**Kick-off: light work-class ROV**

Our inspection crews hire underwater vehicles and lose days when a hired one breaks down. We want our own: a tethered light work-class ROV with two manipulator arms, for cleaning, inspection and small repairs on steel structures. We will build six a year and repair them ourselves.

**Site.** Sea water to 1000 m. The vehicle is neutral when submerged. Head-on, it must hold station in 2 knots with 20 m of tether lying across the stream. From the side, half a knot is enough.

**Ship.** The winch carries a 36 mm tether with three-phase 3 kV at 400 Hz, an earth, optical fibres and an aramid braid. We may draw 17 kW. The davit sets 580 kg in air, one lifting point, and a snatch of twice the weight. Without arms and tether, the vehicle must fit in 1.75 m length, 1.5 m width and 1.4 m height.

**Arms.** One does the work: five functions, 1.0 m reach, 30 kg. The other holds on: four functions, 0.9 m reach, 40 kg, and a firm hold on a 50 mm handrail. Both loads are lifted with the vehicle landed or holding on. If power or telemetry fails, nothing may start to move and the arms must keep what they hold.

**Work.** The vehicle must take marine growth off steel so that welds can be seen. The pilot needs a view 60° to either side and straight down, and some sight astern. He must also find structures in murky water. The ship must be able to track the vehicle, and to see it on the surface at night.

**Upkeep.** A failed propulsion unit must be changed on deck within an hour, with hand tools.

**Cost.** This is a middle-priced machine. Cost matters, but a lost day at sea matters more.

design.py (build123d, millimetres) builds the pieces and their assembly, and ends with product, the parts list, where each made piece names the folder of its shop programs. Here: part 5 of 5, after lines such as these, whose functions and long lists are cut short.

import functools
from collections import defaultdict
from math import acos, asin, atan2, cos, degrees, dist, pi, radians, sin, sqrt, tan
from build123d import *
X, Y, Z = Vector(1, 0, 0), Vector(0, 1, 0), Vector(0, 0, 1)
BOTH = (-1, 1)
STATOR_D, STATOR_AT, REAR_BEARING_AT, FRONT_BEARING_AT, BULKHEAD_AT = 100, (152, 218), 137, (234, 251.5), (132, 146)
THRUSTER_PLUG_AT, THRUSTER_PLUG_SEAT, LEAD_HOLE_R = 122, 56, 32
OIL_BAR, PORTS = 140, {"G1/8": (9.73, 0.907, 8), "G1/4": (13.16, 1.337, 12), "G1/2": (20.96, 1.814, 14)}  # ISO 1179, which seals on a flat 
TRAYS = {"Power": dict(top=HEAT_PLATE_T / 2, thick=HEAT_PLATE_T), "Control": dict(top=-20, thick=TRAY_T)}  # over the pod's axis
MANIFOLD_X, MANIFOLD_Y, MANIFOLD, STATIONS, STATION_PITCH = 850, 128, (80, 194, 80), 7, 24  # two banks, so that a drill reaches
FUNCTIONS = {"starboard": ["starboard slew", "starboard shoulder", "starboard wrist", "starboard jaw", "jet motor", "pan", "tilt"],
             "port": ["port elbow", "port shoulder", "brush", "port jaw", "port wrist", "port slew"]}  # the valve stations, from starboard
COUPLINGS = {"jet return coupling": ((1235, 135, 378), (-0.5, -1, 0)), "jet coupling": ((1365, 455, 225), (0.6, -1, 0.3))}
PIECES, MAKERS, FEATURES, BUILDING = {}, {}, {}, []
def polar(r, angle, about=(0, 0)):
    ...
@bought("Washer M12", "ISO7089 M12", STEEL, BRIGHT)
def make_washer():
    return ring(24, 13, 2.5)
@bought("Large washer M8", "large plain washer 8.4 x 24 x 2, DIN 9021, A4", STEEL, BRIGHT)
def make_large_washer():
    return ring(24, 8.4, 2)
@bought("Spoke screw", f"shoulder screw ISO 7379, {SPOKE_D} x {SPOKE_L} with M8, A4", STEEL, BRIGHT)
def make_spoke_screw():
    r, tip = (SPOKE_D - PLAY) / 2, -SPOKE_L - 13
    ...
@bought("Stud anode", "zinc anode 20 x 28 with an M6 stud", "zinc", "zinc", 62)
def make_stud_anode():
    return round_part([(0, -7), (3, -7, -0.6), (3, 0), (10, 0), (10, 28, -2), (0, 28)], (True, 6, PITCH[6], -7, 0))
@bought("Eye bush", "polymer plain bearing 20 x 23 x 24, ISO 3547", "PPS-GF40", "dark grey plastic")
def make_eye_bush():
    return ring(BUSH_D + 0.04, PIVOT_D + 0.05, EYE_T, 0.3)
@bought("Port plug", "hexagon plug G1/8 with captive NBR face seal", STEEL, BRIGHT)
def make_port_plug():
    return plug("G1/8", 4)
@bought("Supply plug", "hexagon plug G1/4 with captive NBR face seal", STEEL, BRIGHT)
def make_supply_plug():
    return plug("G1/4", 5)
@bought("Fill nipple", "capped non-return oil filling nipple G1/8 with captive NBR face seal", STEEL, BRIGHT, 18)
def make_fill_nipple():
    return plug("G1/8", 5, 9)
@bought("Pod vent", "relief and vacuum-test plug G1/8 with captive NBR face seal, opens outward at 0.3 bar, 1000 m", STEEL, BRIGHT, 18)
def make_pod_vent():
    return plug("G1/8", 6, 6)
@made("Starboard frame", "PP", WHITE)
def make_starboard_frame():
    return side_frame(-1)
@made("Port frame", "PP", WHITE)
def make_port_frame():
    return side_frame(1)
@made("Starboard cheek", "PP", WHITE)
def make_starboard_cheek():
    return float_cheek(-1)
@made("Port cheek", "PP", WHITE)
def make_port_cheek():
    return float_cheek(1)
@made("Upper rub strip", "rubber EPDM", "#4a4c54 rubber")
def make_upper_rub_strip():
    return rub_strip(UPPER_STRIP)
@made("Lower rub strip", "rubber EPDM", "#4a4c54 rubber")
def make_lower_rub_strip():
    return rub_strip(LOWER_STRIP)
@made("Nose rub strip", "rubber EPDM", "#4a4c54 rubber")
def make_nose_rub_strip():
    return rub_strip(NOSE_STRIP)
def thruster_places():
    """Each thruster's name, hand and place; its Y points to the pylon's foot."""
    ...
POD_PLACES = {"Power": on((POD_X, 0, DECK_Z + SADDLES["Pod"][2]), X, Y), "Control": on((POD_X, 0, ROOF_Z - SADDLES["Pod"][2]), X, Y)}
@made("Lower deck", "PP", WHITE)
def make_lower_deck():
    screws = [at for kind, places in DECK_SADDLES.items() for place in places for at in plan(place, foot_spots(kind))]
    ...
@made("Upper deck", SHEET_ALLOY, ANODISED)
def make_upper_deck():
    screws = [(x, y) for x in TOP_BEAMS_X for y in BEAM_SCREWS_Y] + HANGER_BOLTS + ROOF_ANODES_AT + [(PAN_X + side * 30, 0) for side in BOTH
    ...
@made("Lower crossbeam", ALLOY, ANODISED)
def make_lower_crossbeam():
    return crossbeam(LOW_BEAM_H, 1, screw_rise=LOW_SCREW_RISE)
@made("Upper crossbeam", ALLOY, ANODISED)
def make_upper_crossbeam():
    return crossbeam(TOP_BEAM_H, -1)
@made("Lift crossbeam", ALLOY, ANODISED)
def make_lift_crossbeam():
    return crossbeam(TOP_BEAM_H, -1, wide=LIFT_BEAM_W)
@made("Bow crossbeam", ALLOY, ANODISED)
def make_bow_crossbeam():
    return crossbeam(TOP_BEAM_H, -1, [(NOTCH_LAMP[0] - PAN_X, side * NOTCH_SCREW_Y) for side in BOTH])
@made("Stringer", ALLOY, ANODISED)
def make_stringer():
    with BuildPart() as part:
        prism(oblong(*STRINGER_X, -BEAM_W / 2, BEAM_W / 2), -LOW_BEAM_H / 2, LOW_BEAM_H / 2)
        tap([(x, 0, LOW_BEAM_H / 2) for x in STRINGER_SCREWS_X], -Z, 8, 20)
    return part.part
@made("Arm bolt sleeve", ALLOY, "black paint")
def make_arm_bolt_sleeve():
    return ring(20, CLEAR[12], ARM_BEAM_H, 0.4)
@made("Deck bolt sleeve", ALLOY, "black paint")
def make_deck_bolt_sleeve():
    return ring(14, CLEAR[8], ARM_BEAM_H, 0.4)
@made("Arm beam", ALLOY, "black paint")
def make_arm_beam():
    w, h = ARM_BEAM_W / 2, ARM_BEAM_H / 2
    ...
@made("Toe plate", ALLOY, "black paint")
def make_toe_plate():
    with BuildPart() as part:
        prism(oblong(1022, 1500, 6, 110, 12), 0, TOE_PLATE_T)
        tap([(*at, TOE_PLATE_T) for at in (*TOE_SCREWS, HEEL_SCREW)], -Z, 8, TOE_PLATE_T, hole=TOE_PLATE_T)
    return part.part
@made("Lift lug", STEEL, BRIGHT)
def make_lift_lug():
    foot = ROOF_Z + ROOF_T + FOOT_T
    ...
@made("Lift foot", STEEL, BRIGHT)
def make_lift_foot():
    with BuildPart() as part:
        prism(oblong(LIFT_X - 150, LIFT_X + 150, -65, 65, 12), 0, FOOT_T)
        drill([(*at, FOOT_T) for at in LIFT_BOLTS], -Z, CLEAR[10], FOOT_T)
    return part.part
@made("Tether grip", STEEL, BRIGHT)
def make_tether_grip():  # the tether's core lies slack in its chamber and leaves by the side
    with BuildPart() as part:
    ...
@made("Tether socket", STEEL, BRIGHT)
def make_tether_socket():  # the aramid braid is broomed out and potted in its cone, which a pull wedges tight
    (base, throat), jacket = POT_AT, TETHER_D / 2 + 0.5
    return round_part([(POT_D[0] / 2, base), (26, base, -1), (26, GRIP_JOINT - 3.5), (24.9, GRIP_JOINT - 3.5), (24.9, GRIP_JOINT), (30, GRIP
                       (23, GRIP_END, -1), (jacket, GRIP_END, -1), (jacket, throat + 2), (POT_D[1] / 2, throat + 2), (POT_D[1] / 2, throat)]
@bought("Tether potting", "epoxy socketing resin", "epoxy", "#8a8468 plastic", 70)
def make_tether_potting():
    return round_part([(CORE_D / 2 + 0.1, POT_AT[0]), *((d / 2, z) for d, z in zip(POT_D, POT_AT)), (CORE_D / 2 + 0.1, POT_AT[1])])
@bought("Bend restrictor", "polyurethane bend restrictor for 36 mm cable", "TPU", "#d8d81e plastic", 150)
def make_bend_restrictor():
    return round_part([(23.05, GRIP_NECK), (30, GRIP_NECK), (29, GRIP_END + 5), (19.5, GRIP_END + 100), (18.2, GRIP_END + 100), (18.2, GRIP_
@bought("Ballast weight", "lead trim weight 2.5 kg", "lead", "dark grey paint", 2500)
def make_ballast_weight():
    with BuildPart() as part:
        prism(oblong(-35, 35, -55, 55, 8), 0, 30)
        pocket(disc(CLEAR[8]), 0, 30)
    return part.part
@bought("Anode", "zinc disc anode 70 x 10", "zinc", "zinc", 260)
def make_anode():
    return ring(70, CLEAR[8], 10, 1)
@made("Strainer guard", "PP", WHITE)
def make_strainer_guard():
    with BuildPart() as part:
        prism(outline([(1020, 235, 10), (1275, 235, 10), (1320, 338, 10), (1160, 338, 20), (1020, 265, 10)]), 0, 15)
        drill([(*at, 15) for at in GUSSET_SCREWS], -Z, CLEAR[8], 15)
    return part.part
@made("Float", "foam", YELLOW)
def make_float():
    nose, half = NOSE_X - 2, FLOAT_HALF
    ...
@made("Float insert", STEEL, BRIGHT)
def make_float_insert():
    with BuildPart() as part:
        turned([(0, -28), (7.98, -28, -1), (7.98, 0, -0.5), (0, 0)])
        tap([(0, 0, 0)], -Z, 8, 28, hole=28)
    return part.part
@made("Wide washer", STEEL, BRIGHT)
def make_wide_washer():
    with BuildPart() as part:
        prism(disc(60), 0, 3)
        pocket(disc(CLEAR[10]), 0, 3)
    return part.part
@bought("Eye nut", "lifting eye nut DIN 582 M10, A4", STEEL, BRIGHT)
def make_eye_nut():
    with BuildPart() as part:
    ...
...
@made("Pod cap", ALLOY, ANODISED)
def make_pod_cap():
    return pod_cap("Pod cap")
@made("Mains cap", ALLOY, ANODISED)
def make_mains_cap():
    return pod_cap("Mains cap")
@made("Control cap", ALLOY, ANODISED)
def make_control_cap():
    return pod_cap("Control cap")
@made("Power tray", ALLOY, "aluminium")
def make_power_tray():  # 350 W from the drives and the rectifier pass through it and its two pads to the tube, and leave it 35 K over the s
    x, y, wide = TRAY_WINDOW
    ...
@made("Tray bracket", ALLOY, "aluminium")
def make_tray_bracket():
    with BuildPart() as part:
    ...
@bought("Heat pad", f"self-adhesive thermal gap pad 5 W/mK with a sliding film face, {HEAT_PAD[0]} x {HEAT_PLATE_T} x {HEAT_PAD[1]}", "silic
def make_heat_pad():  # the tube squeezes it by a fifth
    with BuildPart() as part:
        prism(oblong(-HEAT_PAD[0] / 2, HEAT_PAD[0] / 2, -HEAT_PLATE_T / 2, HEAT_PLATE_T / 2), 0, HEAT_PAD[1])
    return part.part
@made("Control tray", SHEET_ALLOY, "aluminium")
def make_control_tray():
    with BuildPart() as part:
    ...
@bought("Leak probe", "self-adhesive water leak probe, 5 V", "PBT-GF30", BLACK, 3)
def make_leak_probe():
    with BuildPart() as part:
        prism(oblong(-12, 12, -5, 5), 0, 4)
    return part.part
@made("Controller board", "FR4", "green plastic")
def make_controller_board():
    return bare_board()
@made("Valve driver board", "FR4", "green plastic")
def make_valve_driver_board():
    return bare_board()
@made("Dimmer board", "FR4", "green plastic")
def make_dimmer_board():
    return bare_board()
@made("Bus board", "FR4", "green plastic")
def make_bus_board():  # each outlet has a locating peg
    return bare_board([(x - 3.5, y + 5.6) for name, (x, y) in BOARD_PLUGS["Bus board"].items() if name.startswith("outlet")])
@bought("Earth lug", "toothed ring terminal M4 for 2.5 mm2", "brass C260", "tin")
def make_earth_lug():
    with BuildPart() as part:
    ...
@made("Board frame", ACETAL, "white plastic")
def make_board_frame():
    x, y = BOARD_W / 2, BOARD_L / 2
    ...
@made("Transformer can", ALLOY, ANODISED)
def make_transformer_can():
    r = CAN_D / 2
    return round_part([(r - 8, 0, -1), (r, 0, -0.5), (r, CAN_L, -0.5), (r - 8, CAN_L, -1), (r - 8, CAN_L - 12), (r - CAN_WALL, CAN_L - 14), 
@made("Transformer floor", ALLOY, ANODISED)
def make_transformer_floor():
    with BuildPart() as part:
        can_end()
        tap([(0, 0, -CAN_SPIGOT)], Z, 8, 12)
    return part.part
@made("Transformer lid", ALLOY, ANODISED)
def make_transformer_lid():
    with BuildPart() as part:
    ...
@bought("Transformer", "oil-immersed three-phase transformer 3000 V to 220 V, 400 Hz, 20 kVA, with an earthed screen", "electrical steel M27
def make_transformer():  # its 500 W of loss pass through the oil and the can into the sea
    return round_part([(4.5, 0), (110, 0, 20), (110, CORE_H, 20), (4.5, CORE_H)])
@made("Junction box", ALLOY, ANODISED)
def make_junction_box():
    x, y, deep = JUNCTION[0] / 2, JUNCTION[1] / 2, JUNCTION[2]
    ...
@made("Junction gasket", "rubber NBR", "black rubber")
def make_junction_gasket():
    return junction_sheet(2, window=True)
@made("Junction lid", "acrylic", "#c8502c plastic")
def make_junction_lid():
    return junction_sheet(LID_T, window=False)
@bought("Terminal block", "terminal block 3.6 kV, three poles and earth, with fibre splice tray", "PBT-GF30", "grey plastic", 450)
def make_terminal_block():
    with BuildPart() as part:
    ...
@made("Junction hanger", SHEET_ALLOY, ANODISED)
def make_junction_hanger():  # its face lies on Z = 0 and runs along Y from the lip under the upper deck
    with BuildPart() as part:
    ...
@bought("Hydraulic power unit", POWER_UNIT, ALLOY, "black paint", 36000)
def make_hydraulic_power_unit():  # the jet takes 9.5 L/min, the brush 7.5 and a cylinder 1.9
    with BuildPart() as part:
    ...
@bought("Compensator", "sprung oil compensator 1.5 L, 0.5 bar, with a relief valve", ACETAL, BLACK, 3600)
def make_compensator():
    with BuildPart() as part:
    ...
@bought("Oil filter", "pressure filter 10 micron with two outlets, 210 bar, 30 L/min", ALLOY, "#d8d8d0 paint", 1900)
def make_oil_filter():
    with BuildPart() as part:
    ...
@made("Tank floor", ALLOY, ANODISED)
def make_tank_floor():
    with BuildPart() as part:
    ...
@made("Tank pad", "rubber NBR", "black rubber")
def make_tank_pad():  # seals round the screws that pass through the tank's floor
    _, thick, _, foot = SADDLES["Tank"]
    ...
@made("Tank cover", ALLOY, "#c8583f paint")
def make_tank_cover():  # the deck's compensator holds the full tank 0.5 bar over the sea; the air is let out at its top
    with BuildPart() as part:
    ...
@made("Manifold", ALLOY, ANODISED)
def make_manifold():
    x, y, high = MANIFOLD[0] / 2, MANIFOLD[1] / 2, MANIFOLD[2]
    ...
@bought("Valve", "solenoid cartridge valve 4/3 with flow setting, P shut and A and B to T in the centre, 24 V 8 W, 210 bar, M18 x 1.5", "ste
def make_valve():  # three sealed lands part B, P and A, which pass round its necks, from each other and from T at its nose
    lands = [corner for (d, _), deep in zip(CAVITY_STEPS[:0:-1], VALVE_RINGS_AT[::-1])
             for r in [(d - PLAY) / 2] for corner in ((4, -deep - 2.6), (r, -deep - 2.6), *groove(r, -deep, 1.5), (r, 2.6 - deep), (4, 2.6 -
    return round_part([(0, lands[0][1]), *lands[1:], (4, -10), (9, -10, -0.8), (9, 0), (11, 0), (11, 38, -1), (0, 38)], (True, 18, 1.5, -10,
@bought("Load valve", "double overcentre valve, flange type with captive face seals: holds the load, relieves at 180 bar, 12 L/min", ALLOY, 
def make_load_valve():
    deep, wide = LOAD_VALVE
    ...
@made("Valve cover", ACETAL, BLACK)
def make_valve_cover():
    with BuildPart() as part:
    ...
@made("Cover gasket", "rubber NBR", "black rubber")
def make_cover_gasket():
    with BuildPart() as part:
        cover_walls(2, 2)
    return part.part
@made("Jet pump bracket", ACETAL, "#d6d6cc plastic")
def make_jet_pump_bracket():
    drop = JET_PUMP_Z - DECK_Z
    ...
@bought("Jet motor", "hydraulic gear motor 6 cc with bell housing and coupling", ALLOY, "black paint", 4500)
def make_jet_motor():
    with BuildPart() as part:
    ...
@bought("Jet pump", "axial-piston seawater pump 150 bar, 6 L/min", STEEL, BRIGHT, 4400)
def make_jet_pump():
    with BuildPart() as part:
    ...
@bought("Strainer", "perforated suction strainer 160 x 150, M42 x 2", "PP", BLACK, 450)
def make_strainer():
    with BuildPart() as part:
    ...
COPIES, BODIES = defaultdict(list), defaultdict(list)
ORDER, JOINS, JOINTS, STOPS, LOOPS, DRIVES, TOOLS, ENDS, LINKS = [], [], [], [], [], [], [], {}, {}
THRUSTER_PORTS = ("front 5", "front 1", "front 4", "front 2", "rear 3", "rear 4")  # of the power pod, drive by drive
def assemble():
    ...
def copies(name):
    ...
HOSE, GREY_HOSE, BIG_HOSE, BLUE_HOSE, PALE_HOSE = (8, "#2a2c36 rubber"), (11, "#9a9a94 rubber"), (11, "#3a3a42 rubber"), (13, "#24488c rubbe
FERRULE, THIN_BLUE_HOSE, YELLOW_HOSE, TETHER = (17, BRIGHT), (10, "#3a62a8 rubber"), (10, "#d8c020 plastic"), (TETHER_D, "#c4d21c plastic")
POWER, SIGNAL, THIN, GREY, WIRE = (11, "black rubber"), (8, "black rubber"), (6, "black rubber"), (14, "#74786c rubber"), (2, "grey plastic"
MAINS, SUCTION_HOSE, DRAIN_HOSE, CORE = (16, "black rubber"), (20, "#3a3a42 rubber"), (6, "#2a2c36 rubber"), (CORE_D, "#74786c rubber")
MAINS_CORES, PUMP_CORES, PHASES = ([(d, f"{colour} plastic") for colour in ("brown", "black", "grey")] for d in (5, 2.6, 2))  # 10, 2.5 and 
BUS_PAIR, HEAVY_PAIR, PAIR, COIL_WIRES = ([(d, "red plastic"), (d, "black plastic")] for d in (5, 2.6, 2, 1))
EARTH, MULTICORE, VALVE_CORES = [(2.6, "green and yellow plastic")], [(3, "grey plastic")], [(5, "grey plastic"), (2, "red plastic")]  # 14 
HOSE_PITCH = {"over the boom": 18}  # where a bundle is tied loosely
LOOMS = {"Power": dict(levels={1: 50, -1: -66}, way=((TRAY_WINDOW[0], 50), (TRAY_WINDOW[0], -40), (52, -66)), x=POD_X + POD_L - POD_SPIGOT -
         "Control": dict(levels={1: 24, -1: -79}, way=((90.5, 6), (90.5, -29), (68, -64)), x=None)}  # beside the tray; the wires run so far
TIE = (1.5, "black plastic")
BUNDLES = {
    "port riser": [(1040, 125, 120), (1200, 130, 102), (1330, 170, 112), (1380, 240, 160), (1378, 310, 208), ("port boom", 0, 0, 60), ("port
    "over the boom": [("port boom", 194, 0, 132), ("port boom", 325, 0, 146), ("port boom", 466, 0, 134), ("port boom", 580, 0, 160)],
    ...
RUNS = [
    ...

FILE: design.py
    (MAINS, "transformer out", (305, 300, 395), (340, 200, 345), (335, 110, 275), "Power pod rear 5"),
    (POWER, "Power pod rear 1", (350, -95, 275), (380, -205, 300), (390, -330, 255), (345, -415, 220), (290, -405, 210), "pump motor"),
    (POWER, "Power pod front 3", (895, 0, 365), (890, 5, 630), "Control pod front 3"),
    (POWER, "Power pod rear 3", (345, 5, 335), (390, -55, 450), (395, -300, 650), (380, -420, 745), "starboard aft thruster"),
    (POWER, "Power pod rear 4", (350, 45, 310), (410, 150, 450), (385, 315, 675), (370, 430, 745), "port aft thruster"),
    (POWER, "Power pod front 5", (895, -110, 290), (830, -200, 480), (795, -255, 605), "starboard upright thruster"),
    (POWER, "Power pod front 4", (895, -70, 330), (890, -160, 600), (1020, -255, 700), (1240, -295, 725), (1295, -370, 745), "starboard fore thruster"),
    (SIGNAL, "Control pod front 1", (905, 30, 660), (905, -100, 695), (930, -300, 715), (990, -580, 725), (1190, -575, 665), "starboard post lamp"),
    (POWER, "Power pod front 1", (890, 110, 300), (830, 200, 480), (795, 255, 605), "port upright thruster"),
    (POWER, "Power pod front 2", (895, 70, 325), (900, 160, 600), (1025, 260, 695), (1235, 295, 725), (1290, 380, 740), "port fore thruster"),
    (SIGNAL, "Control pod front 1", (895, 125, 685), (950, 320, 725), (990, 585, 720), (1220, 585, 635), "port post lamp"),
    (GREY, "Control pod front 7", (900, -60, 590), (820, -195, 400), (655, -290, 300), (545, -290, 260), (515, -375, 195), (635, -430, 190), (715, -365, 240), (670, -270, 285),
     (560, -265, 260), (530, -355, 190), (620, -420, 175), (715, -370, 215), (805, -325, 220), (965, -300, 205), (985, -225, 195), "starboard pack"),
    (GREY, "Control pod front 8", (905, 45, 580), (915, 75, 410), (985, 95, 305), (985, 90, 225), "port pack"),
    (SIGNAL, "Control pod rear 2", (360, -70, 675), (395, -180, 625), (400, -280, 430), (400, -410, 350), (385, -490, 350), "altimeter"),
    (SIGNAL, "Control pod rear 3", (360, -50, 715), (360, -70, 725), (245, -135, 700), "starboard stern lamp"),
    (SIGNAL, "Control pod rear 4", (330, 38, 690), (255, 32, 695), "stern camera"),
    (SIGNAL, "Control pod rear 5", (350, 75, 675), (270, 130, 695), "port stern lamp"),
    (SIGNAL, "Control pod front 2", (950, 50, 705), (1150, 45, 725), (1245, 35, 790), (1275, 34, 855), "bow lamp"),
    (SIGNAL, "Control pod front 2", (950, 65, 695), (1080, 130, 640), (1190, 110, 680), "upper head lamp"),
    (SIGNAL, "Control pod front 2", (950, 70, 680), (1060, 130, 590), (1170, 110, 600), "lower head lamp"),

    (SIGNAL, "Control pod front 5", (950, -55, 685), (1150, -45, 725), (1245, -35, 790), (1275, -34, 855), "bow camera"),
    (SIGNAL, "Control pod front 6", (950, -95, 610), (1050, -140, 610), (1180, -122, 555), "zoom camera"),
    (THIN, "Control pod front 4", (950, -35, 700), (1060, -45, 780), (1100, -45, 995), (1120, -115, 1045), (1140, -255, 1025), (1135, -335, 1030), "Transponder"),
    (THIN, "Control pod front 4", (950, -20, 705), (1060, -25, 780), (1130, -5, 950), "Strobe"),
    (THIN, "Control pod front 4", (950, -15, 710), (1060, 20, 775), (1100, 50, 985), (1130, 160, 1070), (1140, 310, 1020), "Sonar"),
    (SUCTION_HOSE, "tank outlet", (125, -55, 290), (110, 65, 325), (205, 130, 370), "pump inlet"),
    (BIG_HOSE, "pump outlet", (390, 120, 180), (410, 30, 100), (405, -75, 140), (405, -90, 260), (415, -150, 300), "filter inlet"),
    (BIG_HOSE, "starboard filter outlet", (485, -200, 305), (580, -170, 205), (620, -195, 135), (720, -265, 110), (810, -300, 130), "starboard pack P"),
    (BIG_HOSE, "port filter outlet", (455, -165, 315), (462, -50, 352), (465, 80, 345), (590, 220, 250), (750, 290, 150), (825, 295, 132), "port pack P"),
    (BLUE_HOSE, "port pack T", (795, 310, 95), (620, 270, 105), (420, 240, 140), (260, 225, 275), (175, 120, 300), (170, 5, 320), "port tank return"),
    (BLUE_HOSE, "starboard pack T", (795, -315, 80), (645, -260, 90), (495, -255, 95), (330, -400, 105), (235, -510, 165), (228, -510, 255), (200, -400, 315), (168, -235, 320),
     "starboard tank return"),
    (HOSE, "deck compensator", (120, -515, 355), (155, -440, 345), "tank compensator"),
    (HOSE, "deck compensator", (115, -540, 365), (235, -465, 320), (266, -410, 275), "pump motor oil"),
    (THIN_BLUE_HOSE, "roof compensator", (335, -150, 450), (355, -305, 435), (335, -520, 440), (230, -585, 440), (120, -525, 440), (125, -200, 450), (110, 205, 415),
     (115, 380, 370), "transformer oil"),
    (THIN_BLUE_HOSE, "roof compensator", (345, -150, 450), (440, -270, 420), (555, -280, 360), (700, -290, 340), (720, -275, 265), (685, -235, 245), "junction oil"),
    (YELLOW_HOSE, "roof compensator", (330, -80, 455), (480, 170, 405), (725, 260, 205), (925, 290, 195), (965, 230, 185), "port pack oil"),
    (HOSE, "port pack oil", (960, 130, 205), (985, 40, 250), (955, -60, 200), "starboard pack oil"),
    (HOSE, "pan valve A", "head riser", "pan A"),
    (HOSE, "pan valve B", "head riser", "pan B"),
    (HOSE, "tilt valve A", "head riser", ("camera pan", -100, 0, -155), "tilt A"),
    (HOSE, "tilt valve B", "head riser", ("camera pan", -100, 0, -133), "tilt B"),
    (BIG_HOSE, "jet motor valve A", (1000, -125, 145), (1065, -210, 145), (1145, -210, 150), (1165, -135, 265), (1200, -45, 340), (1240, 30, 360), "jet motor A"),
    (BIG_HOSE, "jet motor B", (1385, 55, 180), (1340, 180, 155), (1360, 250, 265), (1315, 215, 355), "jet return coupling in"),
    (PALE_HOSE, "jet return coupling out", (1185, 15, 330), (1175, -25, 195), (1175, -140, 140), (1200, -260, 100), (1040, -325, 125), (1005, -230, 160), (985, -150, 145),
     "jet motor valve B"),
    (HOSE, "starboard slew valve A", (1040, -235, 98), (1118, -340, 98), "starboard slew A"),
    (HOSE, "starboard slew valve B", (1060, -210, 112), (1230, -240, 100), (1295, -350, 105), "starboard slew B"),
    (HOSE, "starboard shoulder valve A", (1030, -160, 135), (1200, -165, 125), (1290, -240, 150), (1285, -370, 200), (1330, -490, 215), (1450, -520, 205),
     ("starboard knuckle", 55, 0, 85), "starboard shoulder A"),
    (GREY_HOSE, "starboard shoulder valve B", "starboard apron", ("starboard knuckle", 70, -15, -68), ("starboard knuckle", 190, -20, -78), ("starboard knuckle", 285, -5, -45),
     "starboard shoulder B"),
    (HOSE, "starboard wrist valve A", "starboard riser", "starboard wrist A"),
    (HOSE, "starboard wrist valve B", "starboard riser", "starboard wrist B"),
    (HOSE, "starboard jaw valve A", "starboard riser", ("starboard boom", 315, 0, 105), ("starboard boom", 385, 10, 125), "starboard jaw A"),
    (HOSE, "starboard jaw valve B", "starboard riser", ("starboard boom", 340, 30, 15), ("starboard boom", 475, 10, -35), ("starboard boom", 525, 0, -40), "starboard jaw B"),
    (HOSE, "port slew valve A", (990, 215, 114), (1000, 300, 100), (1000, 430, 80), (1035, 445, 100), "port slew A"),
    (HOSE, "port slew valve B", (990, 225, 145), (1000, 450, 125), (1130, 500, 110), (1220, 475, 105), "port slew B"),
    (HOSE, "port shoulder valve A", "port apron", ("port knuckle", 100, -70, -60), ("port knuckle", 155, -30, -45), "port shoulder A"),
    (GREY_HOSE, "port elbow valve A", "port apron", ("port knuckle", 150, -60, -10), ("port knuckle", 295, -25, -25), ("port knuckle", 380, -5, 25), "port elbow A"),
    (HOSE, "port wrist valve A", "port riser", "over the boom", ("port forearm", -125, 0, 90), ("port forearm", -60, 5, 80), "port wrist A"),
    (HOSE, "port wrist valve B", "port riser", "over the boom", ("port forearm", -145, -20, 110), ("port forearm", -80, -10, 120), "port wrist B"),
    (HOSE, "port jaw valve A", "port riser", "over the boom", ("port forearm", -150, 35, 115), ("port forearm", -20, 60, 95), "port jaw A"),
    (HOSE, "port jaw valve B", "port riser", "over the boom", ("port forearm", -135, 35, 130), ("port forearm", -20, 60, 115), ("port forearm", 115, 55, 115), "port jaw B"),
    (HOSE, "brush valve A", "port riser", "over the boom", ("port forearm", -130, -5, 180), ("port forearm", -27, -5, 243), ("port forearm", 110, 0, 258), "brush A"),
    (HOSE, "brush valve B", "port riser", "over the boom", ("port forearm", -135, 5, 188), ("port forearm", -30, 5, 252), ("port forearm", 110, 0, 280), "brush B"),
    (THIN_BLUE_HOSE, "jet pump", (1260, 360, 380), (1325, 500, 365), (1330, 560, 240), "jet coupling in"),
    (BIG_HOSE, "jet coupling out", ("port boom", 40, 10, 100), "over the boom", ("port forearm", -140, 0, 197), ("port forearm", -32, 0, 264), ("port forearm", 81, 0, 295),
     ("port forearm", 190, 0, 345), "jet nozzle"),
    (HOSE, "port shoulder valve B", "port riser", ("port boom", 170, 0, 125), ("port boom", 185, 0, 105), "port shoulder B"),
    (HOSE, "port elbow valve B", "port riser", ("port boom", 200, -30, 135), ("port boom", 410, -34, 168), ("port boom", 465, -34, 170), ("port boom", 490, -34, 136),
     ("port boom", 460, -26, 102), ("port boom", 395, -10, 100), ("port boom", 362, -2, 70), "port elbow B"),
    (DRAIN_HOSE, "starboard pack drain", (960, -30, 94), "starboard riser", ("starboard boom", 315, -15, 102), ("starboard boom", 385, -17, 124), "starboard wrist drain"),
    (DRAIN_HOSE, "port pack drain", (960, 30, 94), "port riser", "over the boom", ("port forearm", -140, 35, 95), ("port forearm", -20, 60, 76), "port wrist drain"),
    (THIN, "Control pod front 0", (950, 65, 630), (1150, 25, 715), (1250, 0, 730), "pan sensor"),
    (THIN, "Control pod front 0", (950, 60, 610), (1150, 25, 600), ("camera pan", -110, 0, -114), "tilt sensor"),
]
POD_WIRES = {
    "Power": [(MAINS_CORES, "Power pod rear 5 inside", "Main fuse-1 in"), (MAINS_CORES, "Main fuse-1 out", "Contactor-1 in"), (MAINS_CORES, "Contactor-1 out", "Rectifier-1 in"),
              (PUMP_CORES, "Contactor-1 out", "Pump fuse-1 in"), (PUMP_CORES, "Power pod rear 1 inside", "Pump fuse-1 out"),
              (HEAVY_PAIR, "Contactor-1 in", "Fuse holder-1 in"), (PAIR, "Power pod front 3 inside", "Fuse holder-1 out"), (PAIR, "Power pod front 3 inside", "Contactor-1 signal"),
              (PAIR, "Fuse holder-1 out", "Insulation monitor-1 in"), (EARTH, "Insulation monitor-1 out", "Power earth"), (MULTICORE, "Motor drive-6 signal", "Insulation monitor-1 signal"),
              (BUS_PAIR[:1], "Rectifier-1 signal", "Bus board-1 plus"), (BUS_PAIR[1:], "Rectifier-1 out", "Bus board-1 minus"), (MULTICORE, "Power pod front 3 inside", "Motor drive-1 signal"),
              *((HEAVY_PAIR, f"Bus board-1 outlet {outlet}", f"Motor drive-{k} in") for k, outlet in enumerate((6, 1, 5, 2, 4, 3), 1)),
              *((PHASES + [WIRE], f"Power pod {port} inside", f"Motor drive-{k} out") for k, port in enumerate(THRUSTER_PORTS, 1)),
              *((MULTICORE, f"Motor drive-{k} signal", f"Motor drive-{k + 1} signal") for k in range(1, 6)), (COIL_WIRES, "Power leak probe", "Power pod front 3 inside"),
              *((EARTH, f"Power pod {port} inside", "Power earth") for port in ("rear 5", "rear 1", "front 3", *THRUSTER_PORTS))],
    "Control": [(PAIR, "Control pod front 3 inside", "Converter-1 in"), (EARTH, "Control pod front 3 inside", "Control earth"), (HEAVY_PAIR, "Converter-1 out", "Dimmer board-1 supply"),
                *((PAIR, "Converter-1 out", f"{board} supply") for board in ("Valve driver board-1", "Valve driver board-2", "Controller board-1")),
                *((MULTICORE, f"Controller board-1 {plug}", other) for plug, other in
                  (("telemetry", "Multiplexer-1 out"), ("compass", "Compass-1 signal"), ("lamps", "Dimmer board-1 control"), ("valves", "Valve driver board-2 in"))),
                (MULTICORE, "Control pod front 3 inside", "Controller board-1 drives"), (MULTICORE, "Valve driver board-2 out", "Valve driver board-1 in"),
                ([WIRE], "Control pod rear 1 inside", "Multiplexer-1 in"),
                *((VALVE_CORES, f"Control pod front {port} inside", f"Valve driver board-{k} valves") for k, port in enumerate((7, 8), 1)),
                (MULTICORE, "Control pod front 0 inside", "Controller board-1 feedback"),
                *((COIL_WIRES, probe, "Controller board-1 feedback") for probe in ("Control leak probe", "Control pod front 3 inside")),
                *((PAIR, f"Control pod {port} inside", f"Dimmer board-1 {lamps} lamps") for port, lamps in (("front 1", "post"), ("front 2", "bow"), ("rear 3", "stern"), ("rear 5", "stern"))),
                *((cores, f"Control pod {port} inside", plug) for port in ("front 4", "front 5", "front 6", "rear 2", "rear 4")
                  for cores, plug in ((PAIR, "Dimmer board-1 sensors"), (MULTICORE, "Multiplexer-1 signal")))]}


def located(point):
    return (point[0], Vector(LINKS[point[0]].point(point[1:]))) if len(point) == 4 else ("frame", Vector(point))


def headings(points):
    """The way in which a smooth curve passes each point."""
    legs = [b - a for a, b in zip(points, points[1:])]
    return [(a / a.length ** 2 + b / b.length ** 2).normalized() for a, b in zip(legs[:1] + legs, legs + legs[-1:])]


def lane(bundle, k):
    """The points of a bundle's k-th hose: the first lies in the middle, six lie round it, and more in the gaps between these."""
    bodies, points = zip(*map(located, BUNDLES[bundle]))
    u, v = polar((0, 1, sqrt(3))[(k + 5) // 6] * HOSE_PITCH.get(bundle, HOSE[0] + 2), 60 * k + 30 * (k > 6))
    side = Vector(1, 2, 3)
    for body, point, way in zip(bodies, points, headings(points)):
        side = (side - way * side.dot(way)).normalized()
        yield body, point + side * u + way.cross(side) * v


def cable(kind, stations):
    return {"d": kind[0], "finish": kind[1], "through": [[body, [round(v, 2) for v in point], [round(v, 4) for v in way]] for body, point, way in stations]}


def hung(kind, start, stations, end):
    """A smooth run through (body, point) between two fittings; without an end it goes on to the ship."""
    bodies, points = zip(*[(body, Vector(point)) for body, point, *_ in [ENDS[start], *stations, *([ENDS[end]] if end else [])]])
    ways = headings(points)
    return cable(kind, zip(bodies, points, [ENDS[start][2], *ways[1:-1], -Vector(ENDS[end][2]) if end else ways[-1]]))


def dressed(kind, points):
    """A wire in straight runs, bent to three to five diameters at the corners."""
    ways = [(b - a).normalized() for a, b in zip(points, points[1:])]
    stations = [(points[0], ways[0])]
    for corner, before, after in zip(points[1:], ways, ways[1:]):
        reach = max(1, min(5 * kind[0], max(13, 3.1 * kind[0])) * tan(radians(before.get_angle(after) / 2)))
        stations += [(corner - before * reach, before), (corner + after * reach, after)]
    return cable(kind, [("frame", *station) for station in stations + [(points[-1], ways[-1])]])


def pod_wires(pod, cores, *ends):
    """Side by side from a connector or terminal to the loom's level, past the tray if they must change sides, and to the other terminal."""
    axis, loom = POD_PLACES[pod].position.Z, LOOMS[pod]
    shelf = axis + TRAYS[pod]["top"]
    for k, core in enumerate(cores):
        aside, leads = (k - (len(cores) - 1) / 2) * core[0], []
        for _, (x, y, z), (ahead, _, up) in map(ENDS.get, ends):
            start = Vector(x + aside * abs(up), y + aside, z)
            leads.append([start, start + (Z * (axis + loom["levels"][up] - z) if up else X * (54 if ahead > 0 else -42))])
        (_, a), (_, b) = leads
        x, side = (loom["x"] or (a.X + b.X) / 2) + aside, 1 if a.Y + b.Y > 2 * aside else -1
        edge = [Vector(x, side * y, axis + z) for y, z in loom["way"]] * ((a.Z > shelf) != (b.Z > shelf))
        yield dressed(core, leads[0] + (edge if a.Z > shelf else edge[::-1]) + leads[1][::-1])


def tie(kind, body, points, way, d):
    """A cable tie round hoses of that diameter, which pass the points."""
    spokes = [Plane(origin=(0, 0, 0), z_dir=way).from_local_coords(polar(1, 60 * k)) for k in range(7)]
    return cable(kind, [(body, max(points, key=spoke.dot) + spoke * (d + kind[0]) / 2, way.cross(spoke)) for spoke in spokes])


def cables():
    laid, taken = [], defaultdict(int)
    for kind, start, *via, end in RUNS:
        stations = []
        for point in via:
            if point in BUNDLES:
                stations += lane(point, taken[point])
                taken[point] += 1
            else:
                stations.append(located(point))
        laid.append(hung(kind, start, stations, end))
    for name, _, place in thruster_places():
        way = [(THRUSTER_PLUG_SEAT - 10, THRUSTER_PLUG_AT), (LEAD_HOLE_R, THRUSTER_PLUG_AT), (LEAD_HOLE_R, STATOR_AT[0])]
        laid += [dressed(phase, [(place * Pos(2.5 * k, y, z)).position for y, z in way]) for k, phase in enumerate(PHASES, -1)]
        laid.append(hung(EARTH[0], f"{name} thruster inside", [("frame", (place * Pos(at)).position) for at in ((2, 24, 116), (15, 8, 110))], f"{name} thruster earth"))
    for name in FUNCTIONS:
        for k in range(STATIONS):
            start, coil = (Vector(ENDS[end][1]) for end in (f"{name} pack inside", f"{name} coil {k}"))
            way = [start, *([start - X * 12, coil + X * 7] if start.Y != coil.Y else []), coil]
            laid += [dressed(core, [point + Z * side for point in way]) for side, core in zip(BOTH, COIL_WIRES)]
    laid += [hung(WIRE if name == "fibre" else THIN, f"junction {name} inside", [], f"junction {name} terminal") for name in ("power", "fibre", "tether")]
    laid += [cable(FERRULE, [("frame", ENDS[f"{name} {word}"][1], ENDS[f"{name} out"][2]) for word in ("in", "out")]) for name in COUPLINGS]
    laid += [hung(THIN, f"transformer {name} inside", [], f"transformer {name} winding") for name in ("in", "out")]
    laid += [hung(EARTH[0], "transformer earth", [], "transformer screen"), hung(EARTH[0], "junction earth", [], "junction earth terminal")]
    laid.append(cable(CORE, [("frame", ENDS["tether"][1], ENDS["potting"][2]), ENDS["potting"], ENDS["tether core"]]))
    for bundle, count in taken.items():
        lanes = [list(lane(bundle, k)) for k in range(count)]
        for k, way in list(enumerate(headings([point for _, point in lanes[0]])))[1:] * (count > 2):
            laid.append(tie(TIE, lanes[0][k][0], [hose[k][1] for hose in lanes], way, HOSE[0]))
    return laid + [wire for pod, runs in POD_WIRES.items() for run in runs for wire in pod_wires(pod, *run)]


if __name__ == "__main__":
    assemble()
    assembly = Compound(children=[
        *copies("Arm beam"),  # Arm beam
        *copies("Toe plate"),  # Toe plate
        *copies("Arm bolt sleeve"),  # Arm bolt sleeve
        *copies("Deck bolt sleeve"),  # Deck bolt sleeve
        *copies("Anode"),  # Anode
        *copies("Hex bolt M8x60"),  # Hex bolt M8x60
        *copies("Nut M8"),  # Nut M8
        *copies("Base plate"),  # Base plate
        *copies("Base web"),  # Base web
        *copies("Base post"),  # Base post
        *copies("Starboard knuckle"),  # Starboard knuckle
        *copies("Flanged bush 20x20"),  # Flanged bush 20x20
        *copies("Flanged bush 20x10"),  # Flanged bush 20x10
        *copies("Cylinder tail"),  # Cylinder tail
        *copies("Eye bush"),  # Eye bush
        *copies("Hose fitting"),  # Hose fitting
        *copies("Cylinder barrel"),  # Cylinder barrel
        *copies("O ring 46.7x2"),  # O ring 46.7x2
        *copies("Cylinder rod"),  # Cylinder rod
        *copies("Cylinder piston"),  # Cylinder piston
        *copies("Piston seal 40"),  # Piston seal 40
        *copies("Cylinder gland"),  # Cylinder gland
        *copies("Rod seal 20"),  # Rod seal 20
        *copies("Wiper 20"),  # Wiper 20
        *copies("Rod eye"),  # Rod eye
        *copies("Dowel 20x65"),  # Dowel 20x65
        *copies("Long rod eye"),  # Long rod eye
        *copies("Fork eye spacer"),  # Fork eye spacer
        *copies("Dowel 20x85"),  # Dowel 20x85
        *copies("Base eye spacer"),  # Base eye spacer
        *copies("Slew pin"),  # Slew pin
        *copies("Flange nut M12"),  # Flange nut M12
        *copies("Washer M12"),  # Washer M12
        *copies("Hex bolt M12x150"),  # Hex bolt M12x150
        *copies("Nut M12"),  # Nut M12
        *copies("Boom pivot pin"),  # Boom pivot pin
        *copies("Boom eye spacer"),  # Boom eye spacer
        *copies("Grabber lattice"),  # Grabber lattice
        *copies("Grabber boom plate"),  # Grabber boom plate
        *copies("Boom cross pin"),  # Boom cross pin
        *copies("Boom spacer"),  # Boom spacer
        *copies("Wrist shim"),  # Wrist shim
        *copies("Grabber wrist housing"),  # Grabber wrist housing
        *copies("O ring 59x3"),  # O ring 59x3
        *copies("Hose elbow"),  # Hose elbow
        *copies("Wrist motor"),  # Wrist motor
        *copies("Wrist motor shaft"),  # Wrist motor shaft
        *copies("Cap screw M6x20"),  # Cap screw M6x20
        *copies("Wrist spindle"),  # Wrist spindle
        *copies("Jaw rod"),  # Jaw rod
        *copies("Jaw piston"),  # Jaw piston
        *copies("Piston seal 32"),  # Piston seal 32
        *copies("Jaw gland"),  # Jaw gland
        *copies("Dowel 6x40"),  # Dowel 6x40
        *copies("O ring 28x2.5"),  # O ring 28x2.5
        *copies("O ring 15x2.5"),  # O ring 15x2.5
        *copies("Rod seal 16"),  # Rod seal 16
        *copies("Wrist cone"),  # Wrist cone
        *copies("O ring 64.7x2"),  # O ring 64.7x2
        *copies("O ring 55x3"),  # O ring 55x3
        *copies("Bearing 61909 inner ring"),  # Bearing 61909 inner ring
        *copies("Bearing 61909 outer ring"),  # Bearing 61909 outer ring
        *copies("Union sleeve"),  # Union sleeve
        *copies("Rotary seal 45"),  # Rotary seal 45
        *copies("Circlip 45"),  # Circlip 45
        *copies("Jaw head"),  # Jaw head
        *copies("Cap screw M6x65"),  # Cap screw M6x65
        *copies("Dowel 10x24"),  # Dowel 10x24
        *copies("Jaw link"),  # Jaw link
        *copies("Jaw cheek"),  # Jaw cheek
        *copies("Hex bolt M8x80"),  # Hex bolt M8x80
        *copies("Grabber finger"),  # Grabber finger
        *copies("Button screw M6x8"),  # Button screw M6x8
        *copies("Link pin"),  # Link pin
        *copies("Flange nut M6"),  # Flange nut M6
        *copies("Finger pivot pin"),  # Finger pivot pin
        *copies("Grabber boom far plate"),  # Grabber boom far plate
        *copies("Stud anode"),  # Stud anode
        *copies("Button screw M6x30"),  # Button screw M6x30
        *copies("Port knuckle"),  # Port knuckle
        *copies("Forearm housing"),  # Forearm housing
        *copies("Long finger"),  # Long finger
        *copies("Hook finger"),  # Hook finger
        *copies("Button screw M6x12"),  # Button screw M6x12
        *copies("Outrigger standoff"),  # Outrigger standoff
        *copies("Outrigger floor"),  # Outrigger floor
        *copies("Outrigger cheek"),  # Outrigger cheek
        *copies("Brush plate"),  # Brush plate
        *copies("Brush motor"),  # Brush motor
        *copies("Brush motor shaft"),  # Brush motor shaft
        *copies("Cap screw M6x16"),  # Cap screw M6x16
        *copies("Brush arbor"),  # Brush arbor
        *copies("Set screw M6x6"),  # Set screw M6x6
        *copies("Cup brush"),  # Cup brush
        *copies("Jet nozzle"),  # Jet nozzle
        *copies("Nut M16"),  # Nut M16
        *copies("Cap screw M8x70"),  # Cap screw M8x70
        *copies("Elbow yoke"),  # Elbow yoke
        *copies("Cap screw M8x90"),  # Cap screw M8x90
        *copies("Boom web"),  # Boom web
        *copies("Port inner lattice"),  # Port inner lattice
        *copies("Port boom plate"),  # Port boom plate
        *copies("Cap screw M8x25"),  # Cap screw M8x25
        *copies("Port lattice"),  # Port lattice
        *copies("Port boom far plate"),  # Port boom far plate
        *copies("Lower deck"),  # Lower deck
        *copies("Lower crossbeam"),  # Lower crossbeam
        *copies("Stringer"),  # Stringer
        *copies("Cap screw M8x35"),  # Cap screw M8x35
        *copies("Ballast weight"),  # Ballast weight
        *copies("Pod saddle"),  # Pod saddle
        *copies("Motor saddle"),  # Motor saddle
        *copies("Compensator saddle"),  # Compensator saddle
        *copies("Compensator"),  # Compensator
        *copies("Compensator strap"),  # Compensator strap
        *copies("Cap screw M8x40"),  # Cap screw M8x40
        *copies("Fill nipple"),  # Fill nipple
        *copies("Hydraulic power unit"),  # Hydraulic power unit
        *copies("Pump connector"),  # Pump connector
        *copies("Supply fitting"),  # Supply fitting
        *copies("Suction fitting"),  # Suction fitting
        *copies("Motor strap"),  # Motor strap
        *copies("Tank pad"),  # Tank pad
        *copies("Tank floor"),  # Tank floor
        *copies("Countersunk screw M8x25"),  # Countersunk screw M8x25
        *copies("Tank cover"),  # Tank cover
        *copies("Cap screw M5x12"),  # Cap screw M5x12
        *copies("Port plug"),  # Port plug
        *copies("Oil filter"),  # Oil filter
        *copies("Manifold"),  # Manifold
        *copies("Valve"),  # Valve
        *copies("O ring 13.5x1.5"),  # O ring 13.5x1.5
        *copies("O ring 12.5x1.5"),  # O ring 12.5x1.5
        *copies("O ring 11.5x1.5"),  # O ring 11.5x1.5
        *copies("Cover gasket"),  # Cover gasket
        *copies("Valve cover"),  # Valve cover
        *copies("Valve connector"),  # Valve connector
        *copies("Supply plug"),  # Supply plug
        *copies("Supply elbow"),  # Supply elbow
        *copies("Load valve"),  # Load valve
        *copies("Cap screw M6x40"),  # Cap screw M6x40
        *copies("Transformer floor"),  # Transformer floor
        *copies("O ring 229.1x3"),  # O ring 229.1x3
        *copies("Transformer"),  # Transformer
        *copies("Hex bolt M8x150"),  # Hex bolt M8x150
        *copies("Transformer can"),  # Transformer can
        *copies("Transformer lid"),  # Transformer lid
        *copies("High voltage connector"),  # High voltage connector
        *copies("Mains connector"),  # Mains connector
        *copies("Earth lug"),  # Earth lug
        *copies("Cap screw M4x6"),  # Cap screw M4x6
        *copies("Threaded rod M8x245"),  # Threaded rod M8x245
        *copies("Pod tube"),  # Pod tube
        *copies("Pod cap"),  # Pod cap
        *copies("O ring 194.2x3.53"),  # O ring 194.2x3.53
        *copies("Thruster connector"),  # Thruster connector
        *copies("Link connector"),  # Link connector
        *copies("Pod vent"),  # Pod vent
        *copies("Leak probe"),  # Leak probe
        *copies("Tray bracket"),  # Tray bracket
        *copies("Cap screw M6x25"),  # Cap screw M6x25
        *copies("Power tray"),  # Power tray
        *copies("Cap screw M6x30"),  # Cap screw M6x30
        *copies("Heat pad"),  # Heat pad
        *copies("Motor drive"),  # Motor drive
        *copies("Cap screw M4x12"),  # Cap screw M4x12
        *copies("Insulation monitor"),  # Insulation monitor
        *copies("Fuse holder"),  # Fuse holder
        *copies("Pump fuse"),  # Pump fuse
        *copies("Contactor"),  # Contactor
        *copies("Rectifier"),  # Rectifier
        *copies("Main fuse"),  # Main fuse
        *copies("Board frame"),  # Board frame
        *copies("Bus board"),  # Bus board
        *copies("Cap screw M3x12"),  # Cap screw M3x12
        *copies("Mains cap"),  # Mains cap
        *copies("Pod strap"),  # Pod strap
        *copies("Altimeter block"),  # Altimeter block
        *copies("Altimeter"),  # Altimeter
        *copies("Altimeter cap"),  # Altimeter cap
        *copies("Cap screw M8x50"),  # Cap screw M8x50
        *copies("Connector"),  # Connector
        *copies("Jet pump bracket"),  # Jet pump bracket
        *copies("Jet motor"),  # Jet motor
        *copies("Jet pump"),  # Jet pump
        *copies("Cap screw M8x45"),  # Cap screw M8x45
        *copies("Strainer"),  # Strainer
        *copies("Port frame"),  # Port frame
        *copies("Lamp clamp"),  # Lamp clamp
        *copies("Button screw M8x45"),  # Button screw M8x45
        *copies("Lamp"),  # Lamp
        *copies("Lamp glass"),  # Lamp glass
        *copies("Cap screw M6x35"),  # Cap screw M6x35
        *copies("Strainer guard"),  # Strainer guard
        *copies("Button screw M8x60"),  # Button screw M8x60
        *copies("Wide washer"),  # Wide washer
        *copies("Button screw M8x40"),  # Button screw M8x40
        *copies("Large washer M8"),  # Large washer M8
        *copies("Cap screw M8x30"),  # Cap screw M8x30
        *copies("Upper deck"),  # Upper deck
        *copies("Upper crossbeam"),  # Upper crossbeam
        *copies("Lift crossbeam"),  # Lift crossbeam
        *copies("Bow crossbeam"),  # Bow crossbeam
        *copies("Hex bolt M8x30"),  # Hex bolt M8x30
        *copies("Lift foot"),  # Lift foot
        *copies("Lift lug"),  # Lift lug
        *copies("Hex bolt M10x30"),  # Hex bolt M10x30
        *copies("Nut M10"),  # Nut M10
        *copies("Tether grip"),  # Tether grip
        *copies("Hex bolt M12x75"),  # Hex bolt M12x75
        *copies("Tether socket"),  # Tether socket
        *copies("Tether potting"),  # Tether potting
        *copies("Bend restrictor"),  # Bend restrictor
        *copies("Thruster tube"),  # Thruster tube
        *copies("Thruster stator"),  # Thruster stator
        *copies("Thruster shaft"),  # Thruster shaft
        *copies("Bearing 3203 inner ring"),  # Bearing 3203 inner ring
        *copies("Bearing 3203 outer ring"),  # Bearing 3203 outer ring
        *copies("Circlip 17"),  # Circlip 17
        *copies("Thruster cone"),  # Thruster cone
        *copies("Shaft seal"),  # Shaft seal
        *copies("O ring 102.7x2"),  # O ring 102.7x2
        *copies("Circlip 40"),  # Circlip 40
        *copies("Thruster rotor"),  # Thruster rotor
        *copies("Bearing 6002 inner ring"),  # Bearing 6002 inner ring
        *copies("Bearing 6002 outer ring"),  # Bearing 6002 outer ring
        *copies("Thruster nose"),  # Thruster nose
        *copies("Diaphragm spring"),  # Diaphragm spring
        *copies("Diaphragm"),  # Diaphragm
        *copies("Dowel 5x30"),  # Dowel 5x30
        *copies("Left propeller"),  # Left propeller
        *copies("Flange nut M10"),  # Flange nut M10
        *copies("Nozzle"),  # Nozzle
        *copies("Spoke screw"),  # Spoke screw
        *copies("Thruster saddle"),  # Thruster saddle
        *copies("Thruster strap"),  # Thruster strap
        *copies("Right propeller"),  # Right propeller
        *copies("Junction box"),  # Junction box
        *copies("Terminal block"),  # Terminal block
        *copies("Junction gasket"),  # Junction gasket
        *copies("Junction lid"),  # Junction lid
        *copies("Fibre connector"),  # Fibre connector
        *copies("Junction hanger"),  # Junction hanger
        *copies("Cap screw M6x12"),  # Cap screw M6x12
        *copies("Control cap"),  # Control cap
        *copies("Control tray"),  # Control tray
        *copies("Converter"),  # Converter
        *copies("Cap screw M4x10"),  # Cap screw M4x10
        *copies("Multiplexer"),  # Multiplexer
        *copies("Compass"),  # Compass
        *copies("Valve driver board"),  # Valve driver board
        *copies("Controller board"),  # Controller board
        *copies("Dimmer board"),  # Dimmer board
        *copies("Notch clamp"),  # Notch clamp
        *copies("Cap screw M8x65"),  # Cap screw M8x65
        *copies("Mono camera"),  # Mono camera
        *copies("Mono camera port"),  # Mono camera port
        *copies("Cap screw M8x20"),  # Cap screw M8x20
        *copies("Pan actuator"),  # Pan actuator
        *copies("Pan shaft"),  # Pan shaft
        *copies("Tilt actuator"),  # Tilt actuator
        *copies("Tilt shaft"),  # Tilt shaft
        *copies("Head post"),  # Head post
        *copies("Set screw M8x20"),  # Set screw M8x20
        *copies("Camera clamp"),  # Camera clamp
        *copies("Zoom camera"),  # Zoom camera
        *copies("Zoom camera port"),  # Zoom camera port
        *copies("Angled connector"),  # Angled connector
        *copies("Head lamp clamp"),  # Head lamp clamp
        *copies("Upper rub strip"),  # Upper rub strip
        *copies("Tapping screw 4.8x22"),  # Tapping screw 4.8x22
        *copies("Lower rub strip"),  # Lower rub strip
        *copies("Starboard frame"),  # Starboard frame
        *copies("Aft buoyancy block"),  # Aft buoyancy block
        *copies("Top buoyancy block"),  # Top buoyancy block
        *copies("Aft bay buoyancy block"),  # Aft bay buoyancy block
        *copies("Threaded rod M10x320"),  # Threaded rod M10x320
        *copies("Middle buoyancy block"),  # Middle buoyancy block
        *copies("Threaded rod M10x415"),  # Threaded rod M10x415
        *copies("Fore buoyancy block"),  # Fore buoyancy block
        *copies("Crown buoyancy block"),  # Crown buoyancy block
        *copies("Brow buoyancy block"),  # Brow buoyancy block
        *copies("Nose buoyancy block"),  # Nose buoyancy block
        *copies("Spine buoyancy block"),  # Spine buoyancy block
        *copies("Bridge buoyancy block"),  # Bridge buoyancy block
        *copies("Fore bay buoyancy block"),  # Fore bay buoyancy block
        *copies("Threaded rod M10x300"),  # Threaded rod M10x300
        *copies("Float"),  # Float
        *copies("Float insert"),  # Float insert
        *copies("Starboard cheek"),  # Starboard cheek
        *copies("Nose rub strip"),  # Nose rub strip
        *copies("Port cheek"),  # Port cheek
        *copies("Grille"),  # Grille
        *copies("Tapping screw 4.8x19"),  # Tapping screw 4.8x19
        *copies("Transponder"),  # Transponder
        *copies("Transponder guard ring"),  # Transponder guard ring
        *copies("Transponder guard leg"),  # Transponder guard leg
        *copies("Guard hub"),  # Guard hub
        *copies("Strobe"),  # Strobe
        *copies("Strobe dome"),  # Strobe dome
        *copies("Strobe guard ring"),  # Strobe guard ring
        *copies("Strobe guard leg"),  # Strobe guard leg
        *copies("Strobe guard crown"),  # Strobe guard crown
        *copies("Sonar"),  # Sonar
        *copies("Sonar guard ring"),  # Sonar guard ring
        *copies("Sonar guard leg"),  # Sonar guard leg
        *copies("Eye nut"),  # Eye nut
    ])

    product = {
        "name": "Work-class ROV with two manipulator arms",
        "yearly": 6,
        "pieces": {name: {**PIECES[name], **({"threads": FEATURES[name]["threads"]} if FEATURES[name]["threads"] else {})} for name in COPIES},
        "bodies": BODIES,
        "joins": JOINS,
        "joints": JOINTS,
        "stops": STOPS,
        "loops": LOOPS,
        "drives": DRIVES,
        "tools": TOOLS,
        "balances": True,
        "cables": cables(),
        "order": ORDER,
        "show": [
            {"move": {f"{name} propeller": hand * 360 for name, hand, _ in thruster_places()}, "seconds": 0.8, "steady": True},
            {"light": True, "seconds": 0.2},
            {"move": {"camera pan": -30, "camera tilt": -20, "starboard slew": 15, "starboard shoulder": -12, "starboard wrist": 100}, "seconds": 1},
            {"move": {"starboard jaw": -26, "port jaw": 18, "port shoulder": 20, "port elbow": 45, "camera pan": 25}, "seconds": 1},
            {"move": {"port slew": -35, "port shoulder": 5, "port elbow": 15, "port wrist": 180, "camera pan": 10}, "seconds": 1.1},
            {"move": {"port jaw": -6, "brush": 720}, "seconds": 0.8},
        ],
        "spec": {"grams": 580000, "volts": 3000, "watts": 17000, "ip": 68,
                 "loads": [{"in": f"Cylinder barrel-{k + 1}", "bar": OIL_BAR} for k in range(len(COPIES["Cylinder barrel"]))],
                 "flows": [{"of": "oil", "bar": 3, "in": ENDS[f"{name} pack drain"][1], "out": ENDS[f"{name} pack T"][1]} for name in FUNCTIONS]},
    }
